We sell grounds equipment to schools, clubs and councils from a catalogue. Their groundstaff spend days behind hand markers and want a self-driving line marking robot that finds its way by satellite and sprays lines on grass.

1. Volume is 200 a year. Each may cost us 4,000 euros to make without the receiver, with at most 10,000 euros of tooling.
2. It marks at 1 m/s. Line width is set from 50 to 120 mm without tools.
3. The width holds within 10 mm where the turf under the spray is 15 mm higher or lower than under the wheels.
4. The line lies within 20 mm of plan. It uses our satellite receiver: 146 mm diameter, 83 mm high, 0.8 kg, 5/8-11 survey thread, M8 socket underneath.
5. It carries our 10 L paint jug: 346 x 248 mm, 185 mm high over the cap, 12 kg full. One jug marks at least 1,200 m.
6. No wheel touches the fresh line while marking.
7. It works 8 hours on a charge.
8. With a full jug it climbs, crosses and stands unpowered on grass banks up to 20 degrees.
9. It fits a space 950 mm long, 850 mm wide and 750 mm high, for vans and storeroom doors. Two people lift it, so at most 42 kg without paint.
10. Between jobs nothing but the wheels hangs lower than 40 mm above the turf.
11. One press stops all movement and spraying. It restarts only on a deliberate command.
12. Battery and electronics are enclosed to IP3X, and leaking paint is kept away from them.
13. Groundstaff clean filter and nozzle without tools. Wheels and spray equipment are exchanged as units with ordinary hand tools.

# The design

### What the field asks

The robot weighs 41 kg and the full jug 12 kg; I size with 53 kg. On a 20 degree bank that pulls 53 x 9.81 x sin 20° = 178 N. A jolt triples the load on a wheel, to about 630 N. People will also pull on the highest point, so I take 200 N sideways there.

### Where the line goes

| Choice | Taken | Rejected, and why |
|---|---|---|
| Spray position | Beside the drive axle | Behind the body: the 327 mm long head makes 836 mm into 1,163, over the 950 limit. Beside the front wheel: each degree of heading error moves the line 7 mm |
| Line edges | Two rolling discs mask the spray | Bare 80 degree fan: a 15 mm bump changes the width by 2 x 15 x tan 40° = 25 mm |
| Running gear | Two driven wheels and a caster | Four fixed wheels: they scuff the turf in every turn and need two more motors |
| Body | Folded aluminium | Injection-moulded plastic: one mould for a 755 x 450 mm cover exceeds the tooling money. Steel, even at 1.5 mm: about 12 kg more, so 53 kg |

The receiver stands 5 mm behind the axle line and the nozzle 3 mm ahead of it, so one degree of heading error shifts the line sideways by only 0.2 mm. The line lies 372 mm right of centre. At 120 mm width its near edge is 312 mm out and the tyre ends at 212, which leaves 100 mm.

The jug sits low over the caster. Above the axle it would stand at least 30 mm higher, on top of the electronics. The price is balance: I estimate 215 N on the caster, 210 N on the right wheel and only 95 N on the left.

### Wheels against the bank

Bought 200 mm hub motors give 10 N m each, or 100 N at the tyre: 200 N together, with double that at peak. The slope's 178 and up to 31 of drag on short turf make 209, so climbing draws on the peak. At 95 rpm they run 1 m/s. A spring brake of 10 N m in each hub also holds 200 N without power.

Each 17 mm axle lies in a milled saddle. The tyre's centre is 34 mm outside it, so a jolt bends the axle at 630 x 34 / 410 mm³ = 52 MPa, little for its C45 steel.

### Discs that float, and the lift that lets them

The 130 mm discs hang on 112 mm arms. The lift goes just over 17 mm further down after they touch, so each arm floats between the ends of its slot: 17 mm down and 25 mm up. Raised, the discs clear the turf by 48 mm.

A carriage on two 10 mm rods is driven by a stepper whose shaft is the Tr8x2 screw. The moving parts weigh about 3 kg, or 30 N; the drive gives 300 N steadily and is set for 600 at most. At 30 % screw efficiency, 600 N takes 600 x 0.002 / (2π x 0.3) = 0.64 N m of the motor's 1.2. The fine thread holds itself, so the lift needs no brake.

### Two knobs, no tools

A right- and left-hand screw moves both discs equally, so the nozzle stays centred. The gap changes 4 mm a turn, and hard stops sit at 50 and 120 mm. A disc pushed up against its arm's stop tries to tilt its slider, so each slider has a heel that bears on the carriage.

The second knob sets the nozzle 33 to 83 mm above the turf. The fan is 1.68 times as wide as it is high, so this covers 55 to 139 mm on level turf, and the discs mask what is too wide. The M8 screw is slow: 40 turns end to end.

### Pieces at 200 a year

| Pieces | Material | Process and what it asks |
|---|---|---|
| Tub, nose, deck, wheel boxes, axle beam, small chassis sheets | 5052-H32, 2 to 4 mm | Laser, fold, weld, black powder; pressed-in nuts, as the sheet is thin for threads |
| Cover, jug well, mast doubler, hoods, valve cover | 5052-H32, 2 mm; doubler 4 mm | Laser, fold, weld corners, yellow powder; oversize holes for the M4 screws into welded threads |
| Head frame, gusset, motor plate | 5052-H32, 4, 3 and 6 mm | Tabbed and welded; rod seats bored afterwards |
| Electronics plate, battery strap, step bracket | 5052-H32, 2 mm | Laser, fold, anodise |
| Drain tube | 6061-T6 | Sawn, welded into the well |
| Controller board | FR4 | Etched, assembled, varnished |
| Axle blocks, carriage, sliders, heat sink, mast head | 6061-T6 | Milled |
| Mast foot and tube, knobs | 6061-T6 | Turned, black anodised |
| Discs, arms, end plates, nozzle guide and arm | 304 | Laser; the nozzle's two are folded, and turned hubs are welded into the arms |
| Disc hubs, pins, spacers, height screw | 303 | Turned |
| Nozzle slide | Brass C360 | Milled; runs on a stainless screw |
| Axle clamps | S355, zinc plated | Laser |
| Mats, pads, gasket | EPDM | Cut from sheet |

Motors, caster, battery, drivers, computer, pump, filter, valve, nozzle, lead screws, rods and bearings are bought.

### Paint, power and the stop button

Paint runs from jug through liquid sensor, filter, pump, pressure sensor and valve to the nozzle, in 8 mm hose and 6 mm for the last length. The nozzle passes 0.4 L/min at 3 bar; the pump can give 1.2. The intake leaves about 0.4 L in the jug, so 9.6 L last 24 minutes, or 1,440 m.

A wall across the tub parts the paint bay from the battery, and each bay has drain slots 2.4 mm wide, too narrow for the 2.5 mm IP3X probe.

The battery has 56 cells of 3.6 V and 5 Ah, seven in series and eight side by side: 25.2 V x 40 Ah = 1,008 Wh. The cells are 21 mm thick and 70 mm long. Six nested rows with ten places each, 23 mm apart, take 242 x 123 mm of the 250 x 140 mm case, and its 100 mm depth leaves room for the protection board. At the 160 Wh/kg of good e-bike packs it weighs 6.3 kg. The charge socket's 5 A fill it overnight, in about 9 hours.

I budget 23 W for electronics, coils and brakes, 8 W for spraying half the time and 31 W for driving on short turf: 62 W.

The stop button drops a relay and with it the contactor. Wheels, lift, pump and valve lose power, the brakes grip, and the computer runs on. Only the start button picks the relay up again.

Wheel leads and the head's leads have keyed plugs. The nozzle hose lies in a loop that rises and falls with it. Leads to the cover lie in loops, so it lifts 150 mm before they are unplugged.

### Building and mending it

The coated tub takes axle blocks and wheels from below, then caster, pump, battery and the loaded electronics plate. The head is built and tried on the bench, then goes on with four M6 screws, one plug and one hose. Its hood lifts off after four M4 screws and the lift motor's two plugs. A wheel drops out after its plug and four M8 screws.

### Against the brief

Points 8 and 12 ask, and point 7 may ask, for changes that the model below still lacks; they hold up its release.

1. **Cost:** not costed; a priced parts list must come before release, with the jigs set against the tooling money. Folded sheet without moulds and bought drive units serve it.
2. **Speed and width:** met, 1 m/s and 50 to 120 mm by knob.
3. **Width on bumps:** met by the sums; fan angle and edge quality to be tested. Over turf 15 mm higher, the fan from 83 mm keeps 2 x 68 x tan 40° = 114 mm, 6 short of the widest line. A fan under 78 degrees would lose over 10, so its angle must be measured with paint and a wider tip fitted if needed. From 80 mm it would narrow to 2 x 65 x tan 40° = 109 mm, 11 short, so the lift stops 3 mm higher at work than that would take. For narrower lines the nozzle can be set high enough, and the discs follow 15 mm both ways.
4. **Place of the line:** to be tested. One degree of roll moves the receiver 10 mm, so its tilt sensor must correct for that. The receiver fits: the mast has its 5/8-11 stud and M8 plug.
5. **Jug:** met, in a 362 x 260 mm well; about 1,440 m a fill.
6. **Wheels off the line:** met for the line being sprayed, 100 mm clear. Where lines cross, the wheels run over the earlier one, so it must dry first. A turn on the spot towards the head of much more than 90 degrees would take the caster across it, so routes turn the other way.
7. **Endurance:** to be tested in long grass, where I estimate 100 to 125 W. There 1,008 Wh last 8 to 10 hours, with no reserve at the worst; half the battery would last only 4 to 5. Worn to 80 %, the whole one gives 6.5, so it needs more cells, or the buyer must say how long the grass gets. On short turf 1,008 / 62 gives 16 hours.
8. **Banks:** missed. Straight up the brakes suffice, even at 42 + 12 = 54 kg, which pull 181 N. With drag the motors need 212 N, over their steady 200, so their heating must be worked out or stronger ones fitted; tyre grip is to be tested. Nose down it will slide: with the mass centred about 250 mm up, 178 x 250 / 400 = 111 N of the driven tyres' 287 N moves to the caster, and the 176 N left can't hold 178 on grass. Across a slope I expect the left tyre to slip from about 10 degrees and the robot to tip towards the head at about 14, or 12 with the caster turned away. The outboard head and forward jug cause this. A steered and braked front wheel must replace the caster and stand off centre towards the head, and the right wheel and the head must move outwards, within 850 mm and 42 kg; all this is to be tried at 20 degrees with a full jug.
9. **Size and mass:** met as drawn, 836 x 769 x 649 mm and 41 kg, to be confirmed on the scales. The changes under point 8 will use part of the 81 mm of width left. Only 1 kg is left, the cells that point 7 may need weigh about 1.6 kg, and a wheel with motor and brake like the rear ones weighs 2 kg more than the caster, so weight must then be saved elsewhere. Both are to be checked again.
10. **Clearance:** met, 48 mm.
11. **Stop:** provided by the circuit; to be tested.
12. **Enclosure:** missed for leaking paint; IP3X to be tested. IP3X promises nothing against rain. The braking resistor stands in the paint bay and needs a hood; the 20 mm gap between wall and jug well, and the openings above the wall on both sides of the well, must be closed around the leads.
13. **Service:** met for wheels, head, pump and nozzle. Under the cover, four M4 screws, a plug and two hoses free the pump; discs set at 120 mm leave over 45 mm for fingers beside the nozzle cap. The filter bowl unscrews by hand from under the floor, but only 11.5 mm of it stands out there, so its grip with wet hands is to be tested.

Two more weak spots need tests. I estimate 330 MPa in the width screw when a disc is forced up at the narrowest line, so it is made of bar cold-drawn to a yield of 500 MPa. The cover around the mast foot must also bear the 200 N pull.

design.py (build123d, millimetres) builds the pieces and their assembly, and ends with product, the parts list, where each made piece names the folder of its shop programs. Its other words: bodies: what moves as one, the first standing still; joins: how the copies of a body hold; joints: a tree, each at 0 in the pose drawn; stops: copies that meet at the end of a range; couples: gears, screws, belts and cables; rolls: how it runs on the floor; cables: drawn only; order: each copy with the way it comes from, and how far; show: about six seconds of the product at work; along: threaded on before the wire is fixed; carries: the load of its use; yearly: how many are made in a year; spec: the ratings, loads, sizes and flows of such a product; drives: what moves each axis; tools: tool points with their payload. Part 1 of 4:

FILE: design.py
"""Sports field line marking robot.

x runs from the drive axle toward the caster, z up from the turf; the spray head hangs on the -y side.
Chassis sheets are drawn in these body coordinates, head pieces with y = 0 on the painted line.
"""
from math import asin, cos, degrees, hypot, pi, radians, sin, tan

from build123d import *


# ---- Stock and standard holes
WALL, SKIN, PLATE, HEAVY = 2.5, 2, 3, 4  # sheet thicknesses
SEAM_GAP = 0.2  # root gap of a welded corner
CLEAR = {3: 3.4, 4: 4.5, 5: 5.5, 6: 6.6, 8: 9}
PITCH = {3: 0.5, 4: 0.7, 5: 0.8, 6: 1, 8: 1.25}
LOOSE_M4 = 5.2  # where the threads lie in welded or folded work
CLINCH = {4: (5.4, 7.9, 2), 5: (6.4, 8.7, 2), 6: (8.7, 11, 4)}  # shank, body, height
SMALL_PORT, LEAD_HOLE, LARGE_PORT, HEAD_PORT = 12, 16, 25, 32  # grommet and plug holes
HOSE_D, NOZZLE_HOSE_D, HOSE_GRIP = 8, 6, 14  # push-fit sockets for polyurethane hose
TAB_PLAY = 0.1  # at each side of a welded tab
CIRCLIP_GROOVE, CIRCLIP_DEPTH = (20, 1.1), 2.5  # DIN 472 for a bore of 19, and how deep its lower flank lies
BUTTON_HOLE = 22.3  # IEC 60947-5-1 panel hole

# ---- Running gear
TRACK, WHEEL_D, TYRE_W = 380, 200, 44  # the widest track that the tub hides
AXLE_Z, AXLE_D, AXLE_FLAT, AXLE_L = WHEEL_D / 2, 17, 7, 82
WHEELBASE, TRAIL, CASTER_D, CASTER_H = 400, 55, 150, 190
SWIVEL_X = WHEELBASE + TRAIL
CASTER_HOLES = (80, 60)  # plate of a 6 inch caster
BLOCK_L, BLOCK_W, BLOCK_Y, BLOCK_HOLES = 64, 48, 132, (42, 24)
BLOCK_LOW, BLOCK_HIGH, CLAMP_T = -6.5, 22, 8  # from the axle's centre
BEAM_W, BEAM_TOP = 92, AXLE_Z + BLOCK_HIGH + HEAVY
BOX_L, BOX_Y, BOX_TOP = 224, 158, 234  # wheel boxes

# ---- Tub and rim
TUB_BACK, STEP_X, TUB_FRONT = -171, 300, 572
TUB_HALF, NOSE_HALF, FLOOR_Z = 219, 172, 80
DECK_Z = 287
TUB_TOP, FLOOR_TOP, NOSE_TOP = DECK_Z - SKIN, FLOOR_Z + WALL, CASTER_H + WALL
RIM_BACK, KINK_X, RIM_FRONT, RIM_HALF, RIM_NOSE_HALF, RIM_LIP = -218, 310, 618, 236, 189, 18
HATCH = [(-150, 200), (300, 200), (545, 158)]  # half of the opening in the deck
GRIP_W, GRIP_H, GRIP_Z, BACK_GRIP_Z = 144, 33, 228, 202
CUP_DEPTH = 50
SPLASH_X, SPLASH_TOP = 156, 236
BEARER_X, BEARER_L, BEARER_W, PAD_T = 346, 84, 240, 3
SINK_X, SINK_Z, SINK_W, SINK_H, SINK_T, SINK_HOLES = 260, 178, 44, 120, 10, 108
SINK_GROOVES, SINK_PITCH, GROOVE_W, GROOVE_DEPTH = 13, 7.5, 4, 7
SWITCH_AT, CHARGE_AT = (-55, 140), (-150, 208)  # y, z on the drive-end wall
WHIP_X, WHIP_Y, WHIP_PORT = -197, 188, (105, 255)
DRAIN_AT, DRAIN_SLOT = [(282, 0), (134, -185), (-110, 0)], (40, 2.4)  # three slots in each bay, which keep out the 2.5 probe of IP3X

# ---- Cover, jug and mast
COVER_BACK, COVER_FRONT, COVER_HALF, COVER_NOSE_HALF = -177, 578, 225, 178
COVER_Z, SHOULDER_Z, TOP_Z = 289, 381, 414
FACET_BACK, FACET_SIDE, FACET_TAPER, FACET_FRONT = 32, 32, 27, 24
SEAL_H = 3  # the cover presses the foam strip down by a third
LUG_Z, LUG_SIDE_X, LUG_END_Y = 298, 256, 152
LUG_W, LUG_H, LUG_TAB, LUG_TIP, LUG_LEAN, LUG_GAP = 24, 21, 12, 12, 30, 0.5  # the tips lead the cover on
WELL_BACK, WELL_FRONT, WELL_HALF = 161, 523, 130
WELL_Z = 256
WELL_PORT, UNION_D = (175, -116), 14
WELL_DRAIN, DRAIN_TUBE = (470, 112), (20, 1.5, 74)  # outside, wall, length; it empties the well on the turf
JUG_X, JUG_NECK_X, CAP_D, CAP_Z, CAP_H = 170, 64, 116, 421, 22
MAST_X, FOOT_D, FOOT_T, FOOT_PCD, SLEEVE_D, SLEEVE_H = -5, 64, 5, 52, 40, 75
FOOT_PLAN = (50, 54, 12)  # length, width, corner
GASKET_T, GASKET_SQUEEZE = 1, 0.2
FOOT_Z = TOP_Z + GASKET_T - GASKET_SQUEEZE
MAST_D, MAST_SEAT, MAST_BORE, MAST_SCREWS = 25, 20, 14, (36, 64)
MAST_RING, RING_GROOVE, RING_Z = (21, 2), (21.7, 2.6), 50  # O-ring between tube and sleeve
MAST_PORT, MAST_PORT_Z = 12, 68  # for the receiver's lead
RECEIVER_Z, RECEIVER_D, HEIGHT = 566, 146, 649
STUD_D, STUD_PITCH, STUD_L = 15.875, 25.4 / 11, 15  # 5/8-11 UNC survey thread
# The receiver is screwed home, the tube is turned in its sleeve until the socket lies aft, and the plug goes in last
MAST_HEAD_H, MAST_HEAD_W, MAST_HEAD_REACH, MAST_COLLAR_D = 22, 52, 60, 38
RECEIVER_PLUG_X, RECEIVER_PLUG_L = -31, 48
STOP_AT, START_AT, PUCK_AT, PATCH_AT = (-5, 148), (-5, -148), (-89, 0), (85, 0)

# ---- Spray head
LINE_Y = -372
HOOD_BACK, HOOD_FRONT, HOOD_HALF, HOOD_Z, HOOD_TOP = 97, 209, 128, 99, 270
SLOT_W, SLOT_TOP = 24, 196
STEP_BACK, STEP_HALF, STEP_TOP, STEP_LIP, STEP_CUT = 15, 103, 208, 22, (48, 40)
STEP_GAP = 2.5  # the step hood and its nozzle ride with the carriage
DISC_NOTCH = (23, 65, 5)  # from y, to y, depth: the lip and its bend make way for the rising discs
BULGE_X, BULGE_ROOT, BULGE_FLAT, BULGE_FLANGE = 278, (-80, 106), (-25, 52), 20
BULGE_SCREW_Z = (114, 160, 206, 252)
MOUNT_BACK, MOUNT_FRONT, MOUNT_Z, TIE_AT, LOW_TIE_AT = 95, 236, 84, (227, 275), (222, 92)
MOUNT_HOLES = [(114, 248), (190, 248), (114, 120), (190, 120)]  # x, z
LEAD_PORT, HOSE_PORT = (138, 232), (176, 196)  # x, z
FRAME_BACK, FRAME_FRONT, FRAME_REACH, FRAME_Z, FRAME_TOP = 102, 202, -60, 100, HOOD_TOP - SKIN
MOTOR_PLATE_T = 6
SHELF_Z, FRAME_ROOF = FRAME_Z + HEAVY, FRAME_TOP - MOTOR_PLATE_T
GUSSET_TABS, WEB_TAB = [(-50, -25), (65, 95)], (135, 170)  # they locate the motor plate for welding
HOOD_SCREWS, MOTOR_PORT = [(x, y) for x in (118, 186) for y in (-46, 108)], (180, 72)
LIFT_X, LEAD = 158, 2
LIFT_WORK, LIFT_RAISED, OVERTRAVEL = 47, 19, (7, 4)  # the controller keeps the carriage so far off the lower and the upper stop
LIFT_DOWN, LIFT_UP = LIFT_WORK + OVERTRAVEL[0], LIFT_RAISED + OVERTRAVEL[1]
MOTOR_W, MOTOR_HOLES, MOTOR_PILOT = 57, 47.14, 38.1  # NEMA 23
ROD_D, ROD_Y, BUSH_D, BUSH_L = 10, 45, 19, 29
CARRIAGE_L, CARRIAGE_HALF, CARRIAGE_H, END_HOLES = 34, 94, 36, 16
POST_Y = 28  # two posts under the motor plate are the upper stop
WIDTH_ROD = (9, 22)  # x, z from the width screw; it takes the bending and tilting off the screw
SCREW_D, JOURNAL_D = 8, 6  # Tr8x2 lead screws
NUT_FLANGE, NUT_FLANGE_T, NUT_BARREL, NUT_L, NUT_PCD = 22, 3.5, 10.2, 15, 16  # Tr8 flange nut
PIVOT_X, PIVOT_Z = 115, 147
CARRIAGE_Z = SHELF_Z + LIFT_DOWN + CARRIAGE_H / 2
CARRIAGE_TOP = CARRIAGE_Z + CARRIAGE_H / 2
HOME_AT, HOME_GAP, HOME_L = (-20, CARRIAGE_TOP + LIFT_RAISED - 2), 1.5, 40  # y, z; the carriage passes in front of the switch
LINE_W, LINE_MIN, LINE_MAX = 80, 50, 120
ARM_L, ARM_DROOP, ARM_W, ARM_EYE = 112, 28, 22, 30
ARM_FLOAT = 23  # at work the discs follow the turf 17 down and 25 up
ARM_HUB_L, ARM_COLLAR, ARM_SPIGOT, ARM_BUSH_D = 20, (24, 9), 21, 17
DISC_D, DISC_T, DISC_PCD = 130, 2, 33
DISC_X, DISC_Z = PIVOT_X - ARM_L * cos(radians(ARM_DROOP)), PIVOT_Z - ARM_L * sin(radians(ARM_DROOP))
HUB_FLANGE, HUB_FLANGE_T, HUB_D, HUB_LIP, SPACER_L = 40, 4, 28, 1.5, 2.5
B608, B6003 = (8, 22, 7, 12.5), (17, 35, 10, 22.8)  # bore, outside, width, inner ring
SPACER = (12, B608[0] + 0.1)
HUB_Y = LINE_W / 2 + DISC_T
ARM_Y = HUB_Y + 2 * B608[2] + SPACER_L
SLIDER_H, SLIDER_T, SLIDER_BORE, BOSS_D, STOP_R, STOP_PIN, END_PLAY = 24, 25, 12, 15, 18, 6, 0.2
SLIDER_HEEL = (6, CARRIAGE_TOP - PIVOT_Z)  # width, height; it bears on the carriage when a disc is pushed up against its stop
SLIDER_Y = ARM_Y - ARM_COLLAR[1] - END_PLAY
BOSS_L = CARRIAGE_HALF - 1 - (LINE_MAX - LINE_W) / 2 - SLIDER_Y
KNOB_D, KNOB_T, WIDTH_KNOB_L, HEIGHT_KNOB_L, KNOB_SCREW = 42, 12, 62, 27, 8
WAVE_GAP = 0.6  # a DIN 137 washer presses in it
HEIGHT_X, NOZZLE_X, NOZZLE_DOWN, NOZZLE_UP = 42, 3, 18, 32  # at work the tip stands 33 to 83 above the turf
GUIDE_X, GUIDE_TOP, GUIDE_SCREW_Y, SLIDE_H, SLIDE_BACK, SLIDE_SCREW_Y, SLIDE_PLAY = 61, STEP_TOP - SKIN, 19, 18, 26, 8, 0.4
SLIDE_Z = GUIDE_TOP - PLATE - NOZZLE_UP - SLIDE_H
GUIDE_Z = SLIDE_Z - NOZZLE_DOWN - PLATE
NOZZLE_SEAT, NOZZLE_INLET, NOZZLE_HOSE = 144, 16, (-19, 179)
HOSE_BEND, HOSE_LOOP_Z = 19, 183  # the nozzle hose's least bend, and the middle of the loop that rises and falls with the nozzle
BRACKET_X, BRACKET_EARS, TONGUE_HALF, TONGUE_Z = 92, (158, 180), 39, 126
STEP_SCREWS = [(82, -60), (82, 60)]
GUARD_TOP = STEP_TOP + LIFT_DOWN  # the step hood's upturned flange keeps fingers out of the head hood's arch at every height of the lift
VALVE_AT, VALVE_HOLES = (238, 13), 22

BATTERY_X, BATTERY = 101, (100, 250, 140)
STRAP_W, STRAP_HOLE_Y, STRAP_SQUEEZE = 40, 143, 0.6  # mat and pad each give a fifth
TRAY_BACK, TRAY_FRONT, TRAY_HALF, TRAY_Z = -140, 42, 190, BOX_TOP + SKIN
TRAY_HOLES = [(x, y) for x in (-90, 20) for y in (-178, 178)]
TRAY_PORTS = [(14, -120), (-55, 118)]
BOARD_AT, BOARD_L, BOARD_W, BOARD_T, BOARD_R, BOARD_HOLES, STANDOFF_L = (-13, 0), 90, 150, 1.6, 3, (78, 138), 10
BOARD_Z = BOX_TOP + STANDOFF_L
PLUG_X, PLUG_PITCH = 36, 18  # two rows of plugs on the board
COMPUTER_AT, COMPUTER_HOLES = (-99, 0), (44, 120)
STEPPER_DRIVER_AT, STEPPER_DRIVER_HOLES = (-70, -125), 110
CONTACTOR_AT, CONTACTOR_HOLES = (0, 121), 56
FUSE_AT, FUSE_HOLES = (-103, 116), 66
FUSE_WAYS = {"bus": -24, "main": -12, "stepper": 0, "switched": 12, "logic": 24}
WHEEL_DRIVER_HOLES = (50, 142)
PUMP_AT, PUMP_HOLES = (222, 125), (76, 60)
FILTER_AT, FILTER_HOLES, BOWL_PORT = (250, -70), 64, 44  # its bowl unscrews from under the floor
SENSOR_AT, PRESSURE_AT, SENSOR_HOLES = (205, -130), (200, -32), 40
AXLE_PORT_Y, WHEEL_SOCKET_D = 70, 16

UP, DOWN = (0, 0, 1), (0, 0, -1)
EAST, WEST, NORTH, SOUTH = (1, 0, 0), (-1, 0, 0), (0, 1, 0), (0, -1, 0)
ON_FACE = (Align.CENTER, Align.CENTER, Align.MIN)
UNDER_FACE = (Align.CENTER, Align.CENTER, Align.MAX)
SIDES = (-1, 1)


# ================================================================ Features

def at(point, way=UP, across=None):
    """A place whose z points the given way."""
    across = across or (NORTH if abs(Vector(way).X) > 0.99 else EAST)
    return Location(Plane(point, across, way))


def grid(centre, spacing):
    """The four corners of a hole pattern."""
    return [(centre[0] + i * spacing[0] / 2, centre[1] + j * spacing[1] / 2) for i in SIDES for j in SIDES]


def ring(centre, pcd, count, start=0):
    """Points on a pitch circle."""
    angles = [radians(start + 360 * k / count) for k in range(count)]
    return [(centre[0] + pcd / 2 * cos(a), centre[1] + pcd / 2 * sin(a)) for a in angles]


def level(points, z):
    return [(x, y, z) for x, y in points]


def both_sides(half):
    """An outline that is symmetric about y = 0, from its +y half."""
    return [(x, -y) for x, y in half] + half[::-1]


def holes(d, points, way, depth):
    """Plain holes from the given points inward, against the way that the face looks."""
    with Locations(*[at(p, way) for p in points]):
        Cylinder(d / 2, depth, align=UNDER_FACE, mode=Mode.SUBTRACT)


def drilled(d, points, way, depth, core=None, deeper=0):
    """Blind holes that end in the drill's point; a tapped one goes on deeper at its core size."""
    core = core or d
    holes(d, points, way, depth)
    holes(core, points, way, depth + deeper)
    tip = core / 2 / tan(radians(59))
    with Locations(*[at(Vector(p) - Vector(way) * (depth + deeper), -Vector(way)) for p in points]):
        Cone(core / 2, 0, tip, align=ON_FACE, mode=Mode.SUBTRACT)


def tapped(size, points, way, depth):
    drilled(size, points, way, depth, size - PITCH[size], 3 * PITCH[size])


def lead_in(d, points, way, size=0.5):
    """A 45 degree chamfer at the mouth of holes."""
    with Locations(*[at(p, way) for p in points]):
        Cone(d / 2, d / 2 + size, size, align=UNDER_FACE, mode=Mode.SUBTRACT)


def countersunk(size, points, way, depth):
    """Clearance holes for ISO 10642 screws."""
    holes(CLEAR[size], points, way, depth)
    lead_in(CLEAR[size], points, way, (2.24 * size - CLEAR[size]) / 2)


def clip_seat(d, points, length):
    """Upright seats for a bush or bearing of that length, which a circlip holds down."""
    holes(d, points, UP, length + CIRCLIP_DEPTH)
    lead_in(d, points, UP, 0.3)
    holes(CIRCLIP_GROOVE[0], [(x, y, z - CIRCLIP_DEPTH + CIRCLIP_GROOVE[1]) for x, y, z in points], UP, CIRCLIP_GROOVE[1])


def block(x, y, z, mode=Mode.ADD):
    """A box between two limits on each axis."""
    with Locations((sum(x) / 2, sum(y) / 2, sum(z) / 2)):
        Box(abs(x[1] - x[0]), abs(y[1] - y[0]), abs(z[1] - z[0]), mode=mode)


def boss(d, point, way, length):
    with Locations(at(point, way)):
        Cylinder(d / 2, length, align=ON_FACE)


def hexagon(flats, z0, z1, mode=Mode.ADD):
    with BuildSketch(Plane.XY.offset(z0)) as section:
        RegularPolygon(flats / 2, 6, major_radius=False)
    extrude(section.sketch, z1 - z0, mode=mode)


def turned(*steps, mode=Mode.ADD):
    """Revolves a half section of (diameter, z) points about z; a third number rounds that corner."""
    with BuildSketch(Plane.XZ) as section:
        Polygon(*[(p[0] / 2, p[1]) for p in steps], align=None)
        for d, z, radius in (p for p in steps if len(p) == 3):
            fillet(section.vertices().sort_by_distance((d / 2, z, 0))[0], radius)
    revolve(section.sketch, Axis.Z, mode=mode)


def common_edge(first, second):
    """The ends of the edge that two panels share, and the way from it into each of them."""
    def edges(panel):
        pairs = list(zip(panel, panel[1:] + panel[:1]))
        normal = sum((a.cross(b) for a, b in pairs), Vector()).normalized()
        return [(a, b, normal.cross(b - a).normalized()) for a, b in pairs]

    def lies_on(p, a, b):
        return (p - a).length + (p - b).length - (a - b).length < 1e-6

    for a, b, into_first in edges(first):
        for p, q, into_second in edges(second):
            if lies_on(p, a, b) and lies_on(q, a, b):
                return p, q, into_first, into_second
            if lies_on(a, p, q) and lies_on(b, p, q):
                return a, b, into_first, into_second


def folded(t, outward, *panels, radius=None):
    """Sheet metal of thickness t behind flat panels, each given by its outside corners; the first faces outward.

    A panel is bent from the first earlier one with which it shares an edge. Other shared edges are corners to weld.
    """
    radius = radius or t
    panels = [[Vector(p) for p in panel] for panel in panels]
    faces = [Face(Wire.make_polygon(panel)) for panel in panels]
    normals, bends = [Vector(outward)], []

    def set_back(k, a, b, inward, by):
        more = (b - a).normalized() * t
        strip = [a - more - inward, b + more - inward, b + more + inward * by, a - more + inward * by]
        faces[k] = (faces[k] - Face(Wire.make_polygon(strip))).faces().sort_by(SortBy.AREA)[-1]

    for child in range(1, len(panels)):
        for parent in range(child):
            if not (edge := common_edge(panels[parent], panels[child])):
                continue
            a, b, into_parent, into_child = edge
            angle = (-into_parent).get_angle(into_child)
            if len(normals) == child:
                axis = into_child.cross(into_parent).normalized()
                normals.append(normals[parent].rotate(Axis((0, 0, 0), axis), angle))
                reach = -radius - t if into_child.dot(normals[parent]) < 0 else radius
                back = abs(reach) * tan(radians(angle / 2))
                set_back(parent, a, b, into_parent, back)
                set_back(child, a, b, into_child, back)
                bends.append((parent, child, edge, axis, angle, reach, back))
            elif abs(angle - 90) < 0.1:
                set_back(child, a, b, into_child, t + SEAM_GAP)
            else:
                for k, inward in ((parent, into_parent), (child, into_child)):
                    set_back(k, a, b, inward, t * tan(radians(angle / 2)) + SEAM_GAP / 2)

    pieces = [Solid.extrude(face, normal * -t) for face, normal in zip(faces, normals)]
    for parent, child, (a, b, into_parent, into_child), axis, angle, reach, back in bends:
        way, start, stop = (b - a).normalized(), -t, (b - a).length + t
        for k, inward in ((parent, into_parent), (child, into_child)):
            offsets = [Vector(v) - a for v in faces[k].vertices()]
            along = [o.dot(way) for o in offsets if abs(o.dot(inward) - back) < 1e-4]
            start, stop = max(start, min(along)), min(stop, max(along))
        relief = [t / 2 * (sum(any((p - end).length < 1e-6 for p in panel) for panel in panels) > 2) for end in (a, b)]
        p, q = (a + into_parent * back + way * s for s in (start + relief[0], stop - relief[1]))
        section = Face(Wire.make_polygon([p, q, q - normals[parent] * t, p - normals[parent] * t]))
        pieces.append(Solid.revolve(section, angle, Axis(p + normals[parent] * reach, axis)))
    add(pieces)


def walls(outline, z0, z1, which=None):
    """Upright panels on the edges of an outline."""
    edges = list(zip(outline, outline[1:] + outline[:1]))
    return [[(*a, z0), (*b, z0), (*b, z1), (*a, z1)] for a, b in (edges[k] for k in which or range(len(edges)))]


def rectangle(x0, x1, y0, y1):
    """Its edges are, in turn: at y0, at x1, at y1, at x0."""
    return [(x0, y0), (x1, y0), (x1, y1), (x0, y1)]


def cover_plan(back=0, side=0, taper=0, front=0):
    """The cover's outline, each edge moved inward by so much."""
    slope = (COVER_HALF - COVER_NOSE_HALF) / (COVER_FRONT - KINK_X)
    at_kink = COVER_HALF - taper * hypot(1, slope)
    half, nose = COVER_HALF - side, COVER_FRONT - front
    return both_sides([(COVER_BACK + back, half), (KINK_X + (at_kink - half) / slope, half), (nose, at_kink - (nose - KINK_X) * slope)])


# ================================================================ Chassis

STRAP_HOLES = [(BATTERY_X, s * STRAP_HOLE_Y) for s in SIDES]
FILTER_SCREWS = [(FILTER_AT[0] + s * FILTER_HOLES / 2, FILTER_AT[1]) for s in SIDES]
SENSOR_SCREWS = [(SENSOR_AT[0], SENSOR_AT[1] + s * SENSOR_HOLES / 2) for s in SIDES] + [(PRESSURE_AT[0] + s * SENSOR_HOLES / 2, PRESSURE_AT[1]) for s in SIDES]
WET_BAY_HOLES = grid(PUMP_AT, PUMP_HOLES) + FILTER_SCREWS + SENSOR_SCREWS
BLOCK_SCREWS = [p for s in SIDES for p in grid((0, s * BLOCK_Y), BLOCK_HOLES)]
SINK_SCREWS = [(SINK_X, SINK_Z + s * SINK_HOLES / 2) for s in SIDES]
COVER_SCREW_PLACES = [at((LUG_SIDE_X, s * COVER_HALF, LUG_Z), (0, s, 0), UP) for s in SIDES] + [
    at((x, s * LUG_END_Y, LUG_Z), way, UP) for x, way in ((COVER_FRONT, EAST), (COVER_BACK, WEST)) for s in SIDES]
LUGS = [at(place.position - place.z_axis.direction * (SKIN + LUG_GAP) - Vector(0, 0, LUG_Z - DECK_Z), UP, place.z_axis.direction) for place in COVER_SCREW_PLACES]


def hand_slot(x, z):
    with BuildSketch(Plane.YZ.offset(x)) as slot:
        with Locations((0, z)):
            RectangleRounded(GRIP_W, GRIP_H, 3)
    extrude(slot.sketch, 2 * WALL, both=True, mode=Mode.SUBTRACT)


def head_ports(y, way, depth, sizes=(HEAD_PORT, HEAD_PORT)):
    """The ways for the head's plug and its hose."""
    for d, (x, z) in zip(sizes, (LEAD_PORT, HOSE_PORT)):
        holes(d, [(x, y, z)], way, depth)


def make_tub():
    floor = rectangle(TUB_BACK, STEP_X, -TUB_HALF, TUB_HALF)
    with BuildPart() as tub:
        folded(WALL, DOWN, level(floor, FLOOR_Z), *walls(floor, FLOOR_Z, TUB_TOP, (0, 2, 3)), *walls(floor, FLOOR_Z, NOSE_TOP, (1,)))
        for s in SIDES:  # wheels, their plugs and the axle blocks come in from below
            block((-BOX_L / 2 + 4, BOX_L / 2 - 4), (s * (BOX_Y + 4), s * (TUB_HALF + 1)), (FLOOR_Z - 1, FLOOR_Z + 6), Mode.SUBTRACT)
            block((-BLOCK_L / 2 - 4, BLOCK_L / 2 + 4), (s * (AXLE_PORT_Y - 25), s * (BOX_Y + 5)), (FLOOR_Z - 1, FLOOR_TOP), Mode.SUBTRACT)
        holes(CLINCH[4][0], level(WET_BAY_HOLES, FLOOR_Z), DOWN, WALL)
        holes(CLINCH[5][0], level(STRAP_HOLES, FLOOR_Z), DOWN, WALL)
        holes(BOWL_PORT, [(*FILTER_AT, FLOOR_Z)], DOWN, WALL)
        with BuildSketch(Plane.XY.offset(FLOOR_Z)):
            with Locations(DRAIN_AT), GridLocations(7, 0, 3, 1):
                SlotOverall(*DRAIN_SLOT, rotation=90)
        extrude(amount=WALL, mode=Mode.SUBTRACT)
        hand_slot(TUB_BACK, BACK_GRIP_Z)
        holes(BUTTON_HOLE, [(TUB_BACK, *SWITCH_AT), (TUB_BACK, *CHARGE_AT)], WEST, WALL)
        holes(SMALL_PORT, [(TUB_BACK, s * WHIP_PORT[0], WHIP_PORT[1]) for s in SIDES], WEST, WALL)
        head_ports(-TUB_HALF, SOUTH, WALL, (BUTTON_HOLE, SMALL_PORT))
        holes(CLEAR[5], [(LOW_TIE_AT[0], -TUB_HALF, LOW_TIE_AT[1])], SOUTH, WALL)
        holes(CLEAR[4], [(x, -TUB_HALF, z) for x, z in SINK_SCREWS], SOUTH, WALL)
    return tub.part


def make_nose():
    floor = both_sides([(STEP_X + SEAM_GAP, TUB_HALF), (TUB_FRONT, NOSE_HALF)])
    with BuildPart() as nose:
        folded(WALL, DOWN, level(floor, CASTER_H), *walls(floor, CASTER_H, TUB_TOP, (0, 2, 1)))
        block((STEP_X - 1, STEP_X + SEAM_GAP), (-TUB_HALF + 8, TUB_HALF - 8), (CASTER_H, NOSE_TOP), Mode.SUBTRACT)
        hand_slot(TUB_FRONT, GRIP_Z)
        holes(CLEAR[8], level(grid((SWIVEL_X, 0), CASTER_HOLES), CASTER_H), DOWN, WALL)
        holes(LARGE_PORT, [(*WELL_DRAIN, CASTER_H)], DOWN, WALL)
    return nose.part


def make_deck():
    rim = both_sides([(RIM_BACK, RIM_HALF), (KINK_X, RIM_HALF), (RIM_FRONT, RIM_NOSE_HALF)])
    with BuildPart() as deck:
        folded(SKIN, UP, level(rim, DECK_Z), *walls(rim, DECK_Z, DECK_Z - RIM_LIP))
        with BuildSketch(Plane.XY.offset(DECK_Z)) as hatch:
            Polygon(*both_sides(HATCH), align=None)
            fillet(hatch.vertices(), 12)
        extrude(amount=-SKIN, mode=Mode.SUBTRACT)
        holes(8.2, [(WHIP_X, s * WHIP_Y, DECK_Z) for s in SIDES], UP, SKIN)
        holes(CLEAR[5], [(TIE_AT[0], -RIM_HALF, TIE_AT[1])], SOUTH, SKIN)
        with Locations(*[lug * Pos(-SKIN / 2, 0) for lug in LUGS]):
            Box(SKIN + 2 * TAB_PLAY, LUG_TAB + 2 * TAB_PLAY, SKIN, align=UNDER_FACE, mode=Mode.SUBTRACT)
    return deck.part


def make_wheel_box():
    half, side = BOX_L / 2, TUB_HALF - WALL
    ends = [[(x, BOX_Y, FLOOR_TOP), (x, side - 3, FLOOR_TOP), (x, side, FLOOR_TOP + 3), (x, side, BOX_TOP), (x, BOX_Y, BOX_TOP)] for x in (-half, half)]
    with BuildPart() as box:
        folded(WALL, SOUTH, *walls([(-half, BOX_Y), (half, BOX_Y)], FLOOR_TOP, BOX_TOP, (0,)), level(rectangle(-half, half, BOX_Y, side), BOX_TOP), *ends)
        with BuildSketch(Plane.XZ.offset(-BOX_Y)):
            with Locations((0, FLOOR_TOP)):
                SlotCenterToCenter(2 * (AXLE_Z - FLOOR_TOP), AXLE_D + 5, rotation=90)
        extrude(amount=-WALL, mode=Mode.SUBTRACT)
        holes(CLINCH[4][0], [(-x, y, BOX_TOP) for x, y in TRAY_HOLES if y > 0], UP, WALL)
    return box.part


def make_left_wheel_box():
    return mirror(make_wheel_box(), Plane.YZ)


def make_axle_beam():
    top = rectangle(-BEAM_W / 2, BEAM_W / 2, -BOX_Y, BOX_Y)
    with BuildPart() as beam:
        folded(HEAVY, UP, level(top, BEAM_TOP), *walls(top, BEAM_TOP, FLOOR_TOP, (1, 3)), radius=5)
        holes(CLEAR[8], level(BLOCK_SCREWS, BEAM_TOP), UP, HEAVY)
        holes(CLINCH[4][0], level(grid((0, 0), WHEEL_DRIVER_HOLES), BEAM_TOP), UP, HEAVY)
        holes(WHEEL_SOCKET_D + 0.2, [(-BEAM_W / 2, s * AXLE_PORT_Y, AXLE_Z) for s in SIDES], WEST, HEAVY)
    return beam.part


def make_splash_wall():
    half = TUB_HALF - WALL
    outline = both_sides([(FLOOR_TOP, half - 3), (FLOOR_TOP + 3, half), (SPLASH_TOP, half)])
    with BuildPart() as wall:
        folded(SKIN, WEST, [(SPLASH_X, y, z) for z, y in outline], level(rectangle(SPLASH_X, SPLASH_X + 14, -half, half), SPLASH_TOP))
    return wall.part


def make_hand_cup():
    back = rectangle(-GRIP_W / 2 - 6, GRIP_W / 2 + 6, -GRIP_H / 2 - 10, GRIP_H / 2 + 10)
    with BuildPart() as cup:
        folded(SKIN, UP, level(back, CUP_DEPTH), *walls(back, CUP_DEPTH, 0, (0, 2, 1, 3)))
    return cup.part


def make_cover_lug():  # its tab stands in a slot of the deck
    half, tab = LUG_W / 2, LUG_TAB / 2
    outline = both_sides([(-SKIN, tab), (0, tab), (0, half), (LUG_H, half)])
    x, z = -LUG_TIP * sin(radians(LUG_LEAN)), LUG_H + LUG_TIP * cos(radians(LUG_LEAN))
    with BuildPart() as lug:
        folded(SKIN, EAST, [(0, y, z) for z, y in outline], [(0, -half, LUG_H), (0, half, LUG_H), (x, half, z), (x, -half, z)])
        holes(CLINCH[4][0], [(0, 0, LUG_Z - DECK_Z)], EAST, SKIN)
    return lug.part


def make_caster_doubler():
    with BuildPart() as doubler:
        with BuildSketch():
            RectangleRounded(120, 180, 10)
            with GridLocations(*CASTER_HOLES, 2, 2):
                Circle(CLEAR[8] / 2, mode=Mode.SUBTRACT)
        extrude(amount=HEAVY)
    return doubler.part


def make_well_bearer():
    top, height = rectangle(-BEARER_L / 2, BEARER_L / 2, -BEARER_W / 2, BEARER_W / 2), WELL_Z - PAD_T - NOSE_TOP
    with BuildPart() as bearer:
        folded(SKIN, UP, level(top, height), *walls(top, height, 0, (1, 3)))
    return bearer.part


def make_head_mount():
    face, under_rim = LINE_Y + HOOD_HALF, DECK_Z - RIM_LIP - 1
    web = [(MOUNT_BACK, MOUNT_Z), (MOUNT_FRONT, MOUNT_Z), (MOUNT_FRONT, TUB_TOP), (MOUNT_FRONT - 20, TUB_TOP), (MOUNT_FRONT - 20, under_rim), (MOUNT_BACK, under_rim)]
    plan = rectangle(MOUNT_BACK, MOUNT_FRONT, face, -TUB_HALF)
    with BuildPart() as mount:
        folded(WALL, SOUTH, [(x, face, z) for x, z in web], *walls(plan, MOUNT_Z, under_rim, (3,)), *walls(plan, MOUNT_Z, under_rim - 4, (1,)))
        holes(CLINCH[6][0], [(x, face, z) for x, z in MOUNT_HOLES], SOUTH, WALL)
        head_ports(face, SOUTH, WALL, (HEAD_PORT, SMALL_PORT))
        holes(CLEAR[5], [(x, face, z) for x, z in (TIE_AT, LOW_TIE_AT)], SOUTH, WALL)
    return mount.part


def make_heat_sink():
    with BuildPart() as sink:
        Box(SINK_W, SINK_H, SINK_T, align=ON_FACE)
        with BuildSketch(Plane.XY.offset(SINK_T)):
            with GridLocations(0, SINK_PITCH, 1, SINK_GROOVES):
                Rectangle(SINK_W, GROOVE_W)
        extrude(amount=-GROOVE_DEPTH, mode=Mode.SUBTRACT)
        holes(4, [(0, s * SINK_HOLES / 2, 0) for s in SIDES], DOWN, SINK_T)
    return sink.part


AXLE_SLOT = AXLE_D + 0.2


def make_axle_block():  # open below, so that the wheel drops out
    with BuildPart() as saddle:
        block((-BLOCK_L / 2, BLOCK_L / 2), (-BLOCK_W / 2, BLOCK_W / 2), (BLOCK_LOW, BLOCK_HIGH))
        holes(AXLE_D, [(0, BLOCK_W / 2, 0)], NORTH, BLOCK_W)
        block((-AXLE_SLOT / 2, AXLE_SLOT / 2), (-BLOCK_W, BLOCK_W), (BLOCK_LOW, 0), Mode.SUBTRACT)
        holes(8, level(grid((0, 0), BLOCK_HOLES), BLOCK_HIGH), UP, BLOCK_HIGH - BLOCK_LOW)
    return saddle.part


def make_axle_clamp():  # presses on the axle's flat
    with BuildPart() as clamp:
        with BuildSketch():
            RectangleRounded(BLOCK_L, BLOCK_W, 4)
            with GridLocations(*BLOCK_HOLES, 2, 2):
                Circle(CLEAR[8] / 2, mode=Mode.SUBTRACT)
        extrude(amount=CLAMP_T)
    return clamp.part


def make_pad(length, width):
    with BuildPart() as pad:
        with BuildSketch():
            RectangleRounded(length, width, 4)
        extrude(amount=PAD_T)
    return pad.part


def make_battery_mat():
    return make_pad(*BATTERY[:2])


def make_well_pad():
    return make_pad(BEARER_L - 12, BEARER_W)


def make_strap_pad():
    return make_pad(STRAP_W, BATTERY[1] - 20)


def make_battery_strap():
    half, height = BATTERY[1] / 2 + SKIN + 0.5, BATTERY[2] + 2 * (PAD_T - STRAP_SQUEEZE) + SKIN
    top = rectangle(-STRAP_W / 2, STRAP_W / 2, -half, half)
    feet = [level(rectangle(-STRAP_W / 2, STRAP_W / 2, s * half, s * (STRAP_HOLE_Y + 10)), SKIN) for s in SIDES]
    with BuildPart() as strap:
        folded(SKIN, UP, level(top, height), *walls(top, height, SKIN, (0, 2)), *feet)
        holes(CLEAR[5], [(0, s * STRAP_HOLE_Y, SKIN) for s in SIDES], UP, SKIN)
    return strap.part


TRAY_UNIT_HOLES = (grid(COMPUTER_AT, COMPUTER_HOLES)
                   + [(STEPPER_DRIVER_AT[0] + s * STEPPER_DRIVER_HOLES / 2, STEPPER_DRIVER_AT[1]) for s in SIDES]
                   + [(CONTACTOR_AT[0], CONTACTOR_AT[1] + s * CONTACTOR_HOLES / 2) for s in SIDES]
                   + [(FUSE_AT[0], FUSE_AT[1] + s * FUSE_HOLES / 2) for s in SIDES])


def make_electronics_plate():
    base = rectangle(TRAY_BACK, TRAY_FRONT, -TRAY_HALF, TRAY_HALF)
    with BuildPart() as plate:
        folded(SKIN, DOWN, level(base, 0), *walls(base, 0, 13, (1, 3)))
        holes(LOOSE_M4, level(TRAY_HOLES, 0), DOWN, SKIN)
        holes(CLINCH[4][0], level(TRAY_UNIT_HOLES, 0), DOWN, SKIN)
        holes(4.2, level(grid(BOARD_AT, BOARD_HOLES), 0), DOWN, SKIN)
        holes(LARGE_PORT, level(TRAY_PORTS, 0), DOWN, SKIN)
    return plate.part


PLUG_ROWS = ("stepper", "wheels", "computer", "alarm", "supply", "switched", "coil"), ("valve", "home", "liquid", "pressure", "pump", "stop", "start")
HEADERS = {name: (side * PLUG_X, (k - 3) * PLUG_PITCH) for side, names in zip(SIDES, PLUG_ROWS) for k, name in enumerate(names)}
JST = {"VH": (3.96, 3.9, 7, 16, 10), "XH": (2.5, 4.9, 5.7, 10, 3), "PH": (2, 3.9, 4.5, 8, 2)}  # pitch, length beyond the pins, width, height, amperes
# Series, ways and leads of each plug. Leads share a plug only where they share its pin-out, so that none fits where it would do harm
PLUG_KINDS = {
    "Power plug": ("VH", 2, "valve", "pump"), "Logic supply plug": ("VH", 3, "supply"), "Switched supply plug": ("VH", 4, "switched"),
    "Coil plug": ("XH", 2, "coil"), "Signal plug": ("XH", 3, "home", "liquid"), "Start plug": ("XH", 4, "start"), "Computer plug": ("XH", 5, "computer"), "Stop plug": ("XH", 6, "stop"),
    "Alarm plug": ("PH", 2, "alarm"), "Pressure plug": ("PH", 3, "pressure"), "Stepper plug": ("PH", 4, "stepper"), "Driver plug": ("PH", 5, "wheels"),
}
PLUG_OF = {name: (piece, series, ways) for piece, (series, ways, *leads) in PLUG_KINDS.items() for name in leads}


def make_controller_board():
    with BuildPart() as board:
        with BuildSketch():
            RectangleRounded(BOARD_L, BOARD_W, BOARD_R)
            with GridLocations(*BOARD_HOLES, 2, 2):
                Circle(1.6, mode=Mode.SUBTRACT)
            for name, (piece, series, ways) in PLUG_OF.items():
                if series == "VH":
                    with Locations(HEADERS[name]), GridLocations(0, JST[series][0], 1, ways):  # pins of JST VH
                        Circle(0.85, mode=Mode.SUBTRACT)
        extrude(amount=BOARD_T)
    return board.part


# ================================================================ Cover and mast

MAST_HOLES = ring((MAST_X, 0), FOOT_PCD, 4, 45)


def make_cover():
    shoulder = level(cover_plan(), SHOULDER_Z)
    top = level(cover_plan(FACET_BACK, FACET_SIDE, FACET_TAPER, FACET_FRONT), TOP_Z)
    facets = [[top[k - 1], top[k], shoulder[k], shoulder[k - 1]] for k in range(len(top))]
    with BuildPart() as cover:
        folded(SKIN, UP, top, *facets, *walls(cover_plan(), SHOULDER_Z, COVER_Z))
        with BuildSketch(Plane.XY.offset(TOP_Z)):
            with Locations(((WELL_BACK + WELL_FRONT) / 2, 0)):
                RectangleRounded(WELL_FRONT - WELL_BACK, 2 * WELL_HALF, 2)
        extrude(amount=-SKIN, mode=Mode.SUBTRACT)
        holes(BUTTON_HOLE, level([STOP_AT, START_AT], TOP_Z), UP, SKIN)
        holes(12.2, level([PUCK_AT, PATCH_AT], TOP_Z), UP, SKIN)
        holes(20, [(MAST_X, 0, TOP_Z)], UP, SKIN)
        holes(CLEAR[5], level(MAST_HOLES, TOP_Z), UP, SKIN)
        with BuildSketch(*COVER_SCREW_PLACES):
            SlotCenterToCenter(1.5, LOOSE_M4, rotation=90)
        extrude(amount=-SKIN, mode=Mode.SUBTRACT)
    return cover.part


def make_jug_well():
    floor = rectangle(WELL_BACK - SKIN, WELL_FRONT + SKIN, -WELL_HALF - SKIN, WELL_HALF + SKIN)
    with BuildPart() as well:
        folded(SKIN, DOWN, level(floor, WELL_Z), *walls(floor, WELL_Z, TOP_Z - SKIN, (0, 2, 1, 3)))
        holes(UNION_D + 0.2, [(*WELL_PORT, WELL_Z)], DOWN, SKIN)
        holes(DRAIN_TUBE[0] + 2 * TAB_PLAY, [(*WELL_DRAIN, WELL_Z)], DOWN, SKIN)
    return well.part


def make_drain_tube():
    outside, wall, length = DRAIN_TUBE
    return make_spacer(outside, outside - 2 * wall, length)


def make_mast_gasket():
    with BuildPart() as gasket:
        with BuildSketch():
            RectangleRounded(*FOOT_PLAN)
            Circle(10, mode=Mode.SUBTRACT)
            with PolarLocations(FOOT_PCD / 2, 4, 45):
                Circle(CLEAR[5] / 2, mode=Mode.SUBTRACT)
        extrude(amount=GASKET_T)
    return gasket.part


def make_mast_doubler():
    with BuildPart() as doubler:
        with BuildSketch():
            RectangleRounded(100, 200, 10)
            Circle(10, mode=Mode.SUBTRACT)
            with PolarLocations(FOOT_PCD / 2, 4, 45):
                Circle(CLINCH[5][0] / 2, mode=Mode.SUBTRACT)
        extrude(amount=HEAVY)
    return doubler.part


MAST_FOOT_OUTSIDE = [(FOOT_D, 0), (FOOT_D, FOOT_T), (SLEEVE_D, FOOT_T), (SLEEVE_D, SLEEVE_H - 2), (SLEEVE_D - 4, SLEEVE_H)]
MAST_FOOT_BORE = [(MAST_D + 1, SLEEVE_H), (MAST_D, SLEEVE_H - 0.5), (MAST_D, MAST_SEAT), (20, MAST_SEAT), (20, 0)]
MAST_L = RECEIVER_Z - FOOT_Z - MAST_SEAT
MAST_BORE_L, RING_FLANKS = MAST_L - 9, [RING_Z + s * RING_GROOVE[1] / 2 for s in SIDES]
MAST_TUBE_OUTSIDE = [(MAST_D - 1.05, 0), (MAST_D - 0.05, 0.5), (MAST_D - 0.05, MAST_L), (12.5, MAST_L), (12.5, MAST_L + 4),
                     (STUD_D, MAST_L + 4), (STUD_D, MAST_L + STUD_L - 1.5), (STUD_D - 3, MAST_L + STUD_L)]


def make_mast_foot():
    with BuildPart() as foot:
        turned(*MAST_FOOT_OUTSIDE, *MAST_FOOT_BORE)
        with BuildSketch():
            RectangleRounded(*FOOT_PLAN)
        extrude(amount=SLEEVE_H, mode=Mode.INTERSECT)
        holes(CLEAR[5], level(ring((0, 0), FOOT_PCD, 4, 45), 0), DOWN, FOOT_T)
        holes(5, [(0, SLEEVE_D / 2, z) for z in MAST_SCREWS], NORTH, SLEEVE_D / 2)
    return foot.part


def make_mast_tube():
    with BuildPart() as tube:
        turned((0, 0), *MAST_TUBE_OUTSIDE, (0, MAST_L + STUD_L))
        turned(*[(RING_GROOVE[0], z) for z in RING_FLANKS], *[(MAST_D, z) for z in RING_FLANKS[::-1]], mode=Mode.SUBTRACT)
        drilled(MAST_BORE, [(0, 0, 0)], DOWN, MAST_BORE_L)
        holes(MAST_PORT, [(-MAST_D / 2, 0, MAST_PORT_Z)], WEST, MAST_D / 2)
    return tube.part


def make_mast_head():
    x, y = ring((0, 0), MAST_COLLAR_D, 1, 30)[0]
    flank = [(MAST_HEAD_W / 2, -MAST_HEAD_REACH), (MAST_HEAD_W / 2, y - (MAST_HEAD_W / 2 - x) / tan(radians(30))), (x, y)]
    with BuildPart() as head:
        with BuildSketch() as plan:
            Polygon(*flank, *[(-x, y) for x, y in flank[::-1]], align=None)
            fillet(plan.vertices().filter_by_position(Axis.Y, -MAST_HEAD_REACH, 0), 4)
            Circle(MAST_COLLAR_D / 2)
        extrude(amount=-MAST_HEAD_H)
        holes(MAST_D, [(0, 0, 0)], UP, MAST_HEAD_H)
        lead_in(MAST_D, [(0, 0, -MAST_HEAD_H)], DOWN)
        holes(5, [(0, MAST_COLLAR_D / 2, -MAST_HEAD_H / 2)], NORTH, MAST_COLLAR_D / 2)
    return head.part


# ================================================================ Spray head

ROD_PLACES = [(LIFT_X, s * ROD_Y) for s in SIDES]
MOTOR_SCREWS = grid((LIFT_X, 0), (MOTOR_HOLES, MOTOR_HOLES))
VALVE_SCREWS = [(VALVE_AT[0], VALVE_AT[1] + s * VALVE_HOLES / 2) for s in SIDES]
BULGE_SCREWS = [(y + s * BULGE_FLANGE / 2 + s, z) for y, s in zip(BULGE_ROOT, SIDES) for z in BULGE_SCREW_Z]
POSTS_AT = [(LIFT_X, s * POST_Y) for s in SIDES]
GUSSET_X, ROD_SEAT, ROD_SCREW_HOLE, PILOT_SEAT = FRAME_FRONT - PLATE, ROD_D + 0.05, 5.2, MOTOR_PILOT + 0.05
END_Y = CARRIAGE_HALF + HEAVY
WIDTH_ROD_X, WIDTH_ROD_Z = PIVOT_X + WIDTH_ROD[0], PIVOT_Z + WIDTH_ROD[1]
END_SCREWS = [(LIFT_X + s * END_HOLES / 2, WIDTH_ROD_Z) for s in SIDES]
GUIDE_SCREWS = [(HEIGHT_X, s * GUIDE_SCREW_Y) for s in SIDES]


def gusset_notches(z0, z1):
    for y0, y1 in GUSSET_TABS:
        block((GUSSET_X, FRAME_FRONT), (y0 - TAB_PLAY, y1 + TAB_PLAY), (z0, z1), Mode.SUBTRACT)


def make_head_frame():  # the rods' holes are drilled in line with the motor plate's after welding
    web = rectangle(FRAME_BACK, FRAME_FRONT, FRAME_REACH, HOOD_HALF)
    shelf_x, shelf_y = VALVE_AT[0] + 20, (VALVE_AT[1] - 34, VALVE_AT[1] + 34)
    shelf = [(FRAME_BACK, HOOD_HALF), (FRAME_BACK, HOOD_HALF - 22), (LIFT_X - 16, HOOD_HALF - 22), (LIFT_X - 16, FRAME_REACH), (FRAME_FRONT, FRAME_REACH),
             (FRAME_FRONT, shelf_y[0]), (shelf_x, shelf_y[0]), (shelf_x, shelf_y[1]), (FRAME_FRONT, shelf_y[1]), (FRAME_FRONT, HOOD_HALF)]
    with BuildPart() as frame:
        folded(HEAVY, NORTH, *walls(web, FRAME_Z, FRAME_ROOF, (2,)), level(shelf, FRAME_Z))
        block(WEB_TAB, (HOOD_HALF - HEAVY, HOOD_HALF), (FRAME_ROOF, FRAME_TOP - 1))
        gusset_notches(FRAME_Z, SHELF_Z)
        holes(CLEAR[6], [(x, HOOD_HALF, z) for x, z in MOUNT_HOLES], NORTH, HEAVY)
        head_ports(HOOD_HALF, NORTH, HEAVY)
        holes(ROD_SCREW_HOLE, level(ROD_PLACES, FRAME_Z), DOWN, HEAVY)
        holes(CLEAR[4], level(VALVE_SCREWS, FRAME_Z), DOWN, HEAVY)
    return frame.part


def make_frame_gusset():  # ties the motor plate to the shelf and carries the home switch
    web = HOOD_HALF - HEAVY
    with BuildPart() as gusset:
        with BuildSketch(Plane.YZ.offset(GUSSET_X)):
            Polygon((FRAME_REACH, SHELF_Z), (web - 6, SHELF_Z), (web, SHELF_Z + 6), (web, FRAME_ROOF), (FRAME_REACH, FRAME_ROOF), align=None)
            for y0, y1 in GUSSET_TABS:
                Polygon(*rectangle(y0, y1, FRAME_Z + 1, FRAME_TOP - 1), align=None)
            with Locations((56, (SHELF_Z + FRAME_ROOF) / 2 + 10)):  # window for hose and leads
                RectangleRounded(96, 98, 15, mode=Mode.SUBTRACT)
            with Locations(HOME_AT):
                Circle(4.1, mode=Mode.SUBTRACT)
        extrude(amount=PLATE)
    return gusset.part


def make_motor_plate():  # the motor's pilot and the rods' seats are bored in one set-up after welding
    with BuildPart() as plate:
        block((FRAME_BACK, FRAME_FRONT), (FRAME_REACH, HOOD_HALF), (FRAME_ROOF, FRAME_TOP))
        block((WEB_TAB[0] - TAB_PLAY, WEB_TAB[1] + TAB_PLAY), (HOOD_HALF - HEAVY, HOOD_HALF), (FRAME_ROOF, FRAME_TOP), Mode.SUBTRACT)
        gusset_notches(FRAME_ROOF, FRAME_TOP)
        for d, points in ((PILOT_SEAT, [(LIFT_X, 0)]), (ROD_SEAT, ROD_PLACES)):
            holes(d, level(points, FRAME_TOP), UP, MOTOR_PLATE_T)
            lead_in(d, level(points, FRAME_TOP), UP, 0.3)
        holes(LEAD_HOLE, [(*MOTOR_PORT, FRAME_TOP)], UP, MOTOR_PLATE_T)
        holes(4, level(MOTOR_SCREWS + HOOD_SCREWS, FRAME_TOP), UP, MOTOR_PLATE_T)
        countersunk(4, level(POSTS_AT, FRAME_TOP), UP, MOTOR_PLATE_T)
    return plate.part

def make_head_hood():  # lifts off over the motor, with the valve cover on it
    top, half = rectangle(HOOD_BACK, HOOD_FRONT, -HOOD_HALF, HOOD_HALF), END_Y + SKIN + 2
    arch = both_sides([(HOOD_TOP, HOOD_HALF), (HOOD_Z, HOOD_HALF), (HOOD_Z, half), (GUIDE_TOP, half)])
    with BuildPart() as hood:
        folded(SKIN, UP, level(top, HOOD_TOP), *walls(top, HOOD_TOP, HOOD_Z, (0,)), [(HOOD_BACK, y, z) for z, y in arch])
        with BuildSketch(Plane.XZ.offset(HOOD_HALF)):
            with Locations((PIVOT_X, HOOD_Z)):
                SlotOverall(2 * (SLOT_TOP - HOOD_Z), SLOT_W, rotation=90)
        extrude(amount=-SKIN, mode=Mode.SUBTRACT)
        with BuildSketch(Plane.XY.offset(HOOD_TOP)):
            with Locations((LIFT_X, 0)):
                RectangleRounded(MOTOR_W + 2, MOTOR_W + 2, 4)
        extrude(amount=-SKIN, mode=Mode.SUBTRACT)
        holes(LOOSE_M4, level(HOOD_SCREWS, HOOD_TOP), UP, SKIN)
        holes(LEAD_HOLE + 7, [(*MOTOR_PORT, HOOD_TOP)], UP, SKIN)
    return hood.part


def make_hood_front():  # welded in, as the brake can't fold a third deep wall
    with BuildPart() as front:
        block((HOOD_FRONT - SKIN, HOOD_FRONT), (SKIN - HOOD_HALF, HOOD_HALF), (HOOD_Z, HOOD_TOP - SKIN))
        block((HOOD_FRONT - SKIN, HOOD_FRONT), (BULGE_ROOT[0] + 2, BULGE_ROOT[1] - 2), (HOOD_Z, HOOD_TOP - 12), Mode.SUBTRACT)
        block((HOOD_FRONT - SKIN, HOOD_FRONT), (-HOOD_HALF, 2 * SKIN - HOOD_HALF), (HOOD_TOP - 2 * SKIN, HOOD_TOP), Mode.SUBTRACT)
        holes(CLINCH[4][0], [(HOOD_FRONT, y, z) for y, z in BULGE_SCREWS], EAST, SKIN)
    return front.part


def make_valve_cover():
    x, top = HOOD_FRONT + SKIN, HOOD_TOP - 2
    plan = [(x, BULGE_ROOT[0] - BULGE_FLANGE), (x, BULGE_ROOT[0]), (BULGE_X, BULGE_FLAT[0]), (BULGE_X, BULGE_FLAT[1]), (x, BULGE_ROOT[1]), (x, BULGE_ROOT[1] + BULGE_FLANGE)]
    with BuildPart() as cover:
        folded(SKIN, EAST, *walls(plan, HOOD_Z, top, (2, 1, 3, 0, 4)), level(plan[1:5], top))
        holes(LOOSE_M4, [(x, y, z) for y, z in BULGE_SCREWS], EAST, SKIN)
    return cover.part


def make_step_hood():
    root = HOOD_BACK - STEP_GAP
    top, guard = (rectangle(STEP_BACK, root - SKIN, -half, half) for half in (STEP_HALF, STEP_HALF - 2 * SKIN))
    cheek = [(root, STEP_TOP), (STEP_BACK, STEP_TOP), (STEP_BACK, HOOD_Z + STEP_CUT[1]), (STEP_BACK + STEP_CUT[0], HOOD_Z), (root, HOOD_Z)]
    with BuildPart() as hood:
        folded(SKIN, UP, level(top, STEP_TOP), *[[(x, s * STEP_HALF, z) for x, z in cheek] for s in SIDES], *walls(top, STEP_TOP, STEP_TOP - STEP_LIP, (3,)),
               *walls(guard, STEP_TOP, GUARD_TOP, (1,)))
        for s in SIDES:
            block((STEP_BACK, STEP_BACK + DISC_NOTCH[2]), (s * DISC_NOTCH[0], s * DISC_NOTCH[1]), (STEP_TOP - STEP_LIP, STEP_TOP), Mode.SUBTRACT)
        holes(CLEAR[4], level(STEP_SCREWS + GUIDE_SCREWS, STEP_TOP), UP, SKIN)
        holes(8.6, [(HEIGHT_X, 0, STEP_TOP)], UP, SKIN)
    return hood.part


def make_step_bracket():  # carries the step hood on the carriage, and keeps the mist off the screws and rods
    half, top, (low, high) = END_Y + SKIN, GUIDE_TOP - SKIN, BRACKET_EARS
    web = both_sides([(TONGUE_Z, TONGUE_HALF), (low, TONGUE_HALF), (low, half), (high, half), (high + 4, half - 8), (top, half - 8)])
    ledge = level(rectangle(BRACKET_X - 20, BRACKET_X, 8 - half, half - 8), top)
    tongue = level(rectangle(BRACKET_X, LIFT_X - 20, -TONGUE_HALF, TONGUE_HALF), TONGUE_Z)
    ears = walls(rectangle(BRACKET_X, LIFT_X + CARRIAGE_L / 2, -half, half), low, high, (0, 2))
    with BuildPart() as bracket:
        folded(SKIN, WEST, [(BRACKET_X, y, z) for z, y in web], ledge, tongue, *ears)
        holes(CLINCH[4][0], level(STEP_SCREWS, GUIDE_TOP), UP, SKIN)
        holes(SMALL_PORT, [(BRACKET_X, *NOZZLE_HOSE)], WEST, SKIN)
        holes(CLEAR[5], [(x, half, z) for x, z in [(WIDTH_ROD_X, WIDTH_ROD_Z), *END_SCREWS]], NORTH, 2 * half)
    return bracket.part


def make_carriage():
    top = CARRIAGE_H / 2
    rods = [(0, s * ROD_Y, top) for s in SIDES]
    with BuildPart() as carriage:
        Box(CARRIAGE_L, 2 * CARRIAGE_HALF, CARRIAGE_H)
        clip_seat(BUSH_D, rods, BUSH_L)
        holes(ROD_D + 2, rods, UP, CARRIAGE_H)
        holes(NUT_BARREL + 0.1, [(0, 0, top)], UP, CARRIAGE_H)
        lead_in(NUT_BARREL + 0.1, [(0, 0, top)], UP)
        tapped(3, level(ring((0, 0), NUT_PCD, 4), top), UP, 9)
        for s in SIDES:
            tapped(5, [(x - LIFT_X, s * CARRIAGE_HALF, z - CARRIAGE_Z) for x, z in END_SCREWS], (0, s, 0), 12)
    return carriage.part


def make_end_plate():  # its screw holes let the sliders be set against the carriage
    far, low, high = LIFT_X - PIVOT_X + CARRIAGE_L / 2, WIDTH_ROD[1] - 9, WIDTH_ROD[1] + 11
    with BuildPart() as plate:
        with BuildSketch() as outline:
            Polygon((-10, -10), (12, -10), (22, low), (far, low), (far, high), (0, high), (-10, 10), align=None)
            fillet(outline.vertices(), 5)
            Circle(4, mode=Mode.SUBTRACT)
            with Locations(WIDTH_ROD, *[(x - PIVOT_X, z - PIVOT_Z) for x, z in END_SCREWS]):
                Circle(CLEAR[5] / 2, mode=Mode.SUBTRACT)
        extrude(amount=HEAVY)
    return plate.part


CLIP_GROOVE = (ARM_HUB_L + 2 * END_PLAY, ARM_HUB_L + 2 * END_PLAY + 1.35)  # for DIN 6799 size 12
STOP_PIN_SEAT = STOP_PIN - 0.02


def make_outer_slider():  # runs in a bush on the width rod, with its back against the carriage
    half, back, top = SLIDER_H / 2, LIFT_X - CARRIAGE_L / 2 - PIVOT_X - END_PLAY, WIDTH_ROD[1] + ROD_D
    land, heel = SLIDER_HEEL
    with BuildPart() as slider:
        with BuildSketch():
            Polygon((-half - 1, -half), (back, -half), (back, heel), (back - land, heel), (-2, top), (-half - 1, half), align=None)
        extrude(amount=-SLIDER_T)
        turned((0, 0), (BOSS_D - 0.08, 0), (BOSS_D - 0.08, CLIP_GROOVE[0]), (12, CLIP_GROOVE[0]), (12, CLIP_GROOVE[1]),
               (BOSS_D - 0.08, CLIP_GROOVE[1]), (BOSS_D - 0.08, BOSS_L - 0.4), (BOSS_D - 0.88, BOSS_L), (0, BOSS_L))
        holes(SCREW_D + 0.5, [(0, 0, BOSS_L)], UP, BOSS_L + SLIDER_T)
        drilled(NUT_BARREL + 0.1, [(0, 0, -SLIDER_T)], DOWN, NUT_L - NUT_FLANGE_T + 0.5)
        holes(SLIDER_BORE, [(*WIDTH_ROD, 0)], UP, SLIDER_T)
        lead_in(NUT_BARREL + 0.1, [(0, 0, -SLIDER_T)], DOWN)
        lead_in(SLIDER_BORE, [(*WIDTH_ROD, -SLIDER_T)], DOWN)
        lead_in(SLIDER_BORE, [(*WIDTH_ROD, 0)], UP)
        tapped(3, level(ring((0, 0), NUT_PCD, 2), -SLIDER_T), DOWN, 9)
        holes(STOP_PIN_SEAT, [(STOP_R, 0, 0)], UP, SLIDER_T)
    return slider.part


def make_inner_slider():
    return mirror(make_outer_slider(), Plane.XZ)


def make_disc_arm():
    """The pivot is the origin, and the arm lies as it hangs."""
    eye, play = (DISC_X - PIVOT_X, DISC_Z - PIVOT_Z), 0.3
    short = degrees(play / STOP_R)
    with BuildPart() as arm:
        with BuildSketch():
            SlotCenterPoint((eye[0] / 2, eye[1] / 2), eye, ARM_W)
            with Locations(eye):
                Circle(ARM_EYE / 2)
                Circle(CLEAR[5] / 2, mode=Mode.SUBTRACT)
            with BuildLine(mode=Mode.PRIVATE) as travel:  # the stop pin's slot
                CenterArc((0, 0), STOP_R, short, ARM_FLOAT - 2 * short)
            Circle(ARM_SPIGOT / 2 + 5.5)
            SlotArc(travel.edges()[0], STOP_PIN + 9)
            Circle(ARM_SPIGOT / 2 + 0.05, mode=Mode.SUBTRACT)
            SlotArc(travel.edges()[0], STOP_PIN + 2 * play, mode=Mode.SUBTRACT)
        extrude(amount=HEAVY)
    return arm.part


ARM_HUB_OUTSIDE = [(ARM_COLLAR[0], 0), ARM_COLLAR, (ARM_SPIGOT, ARM_COLLAR[1]), (ARM_SPIGOT, ARM_HUB_L - 0.4), (ARM_SPIGOT - 0.8, ARM_HUB_L)]
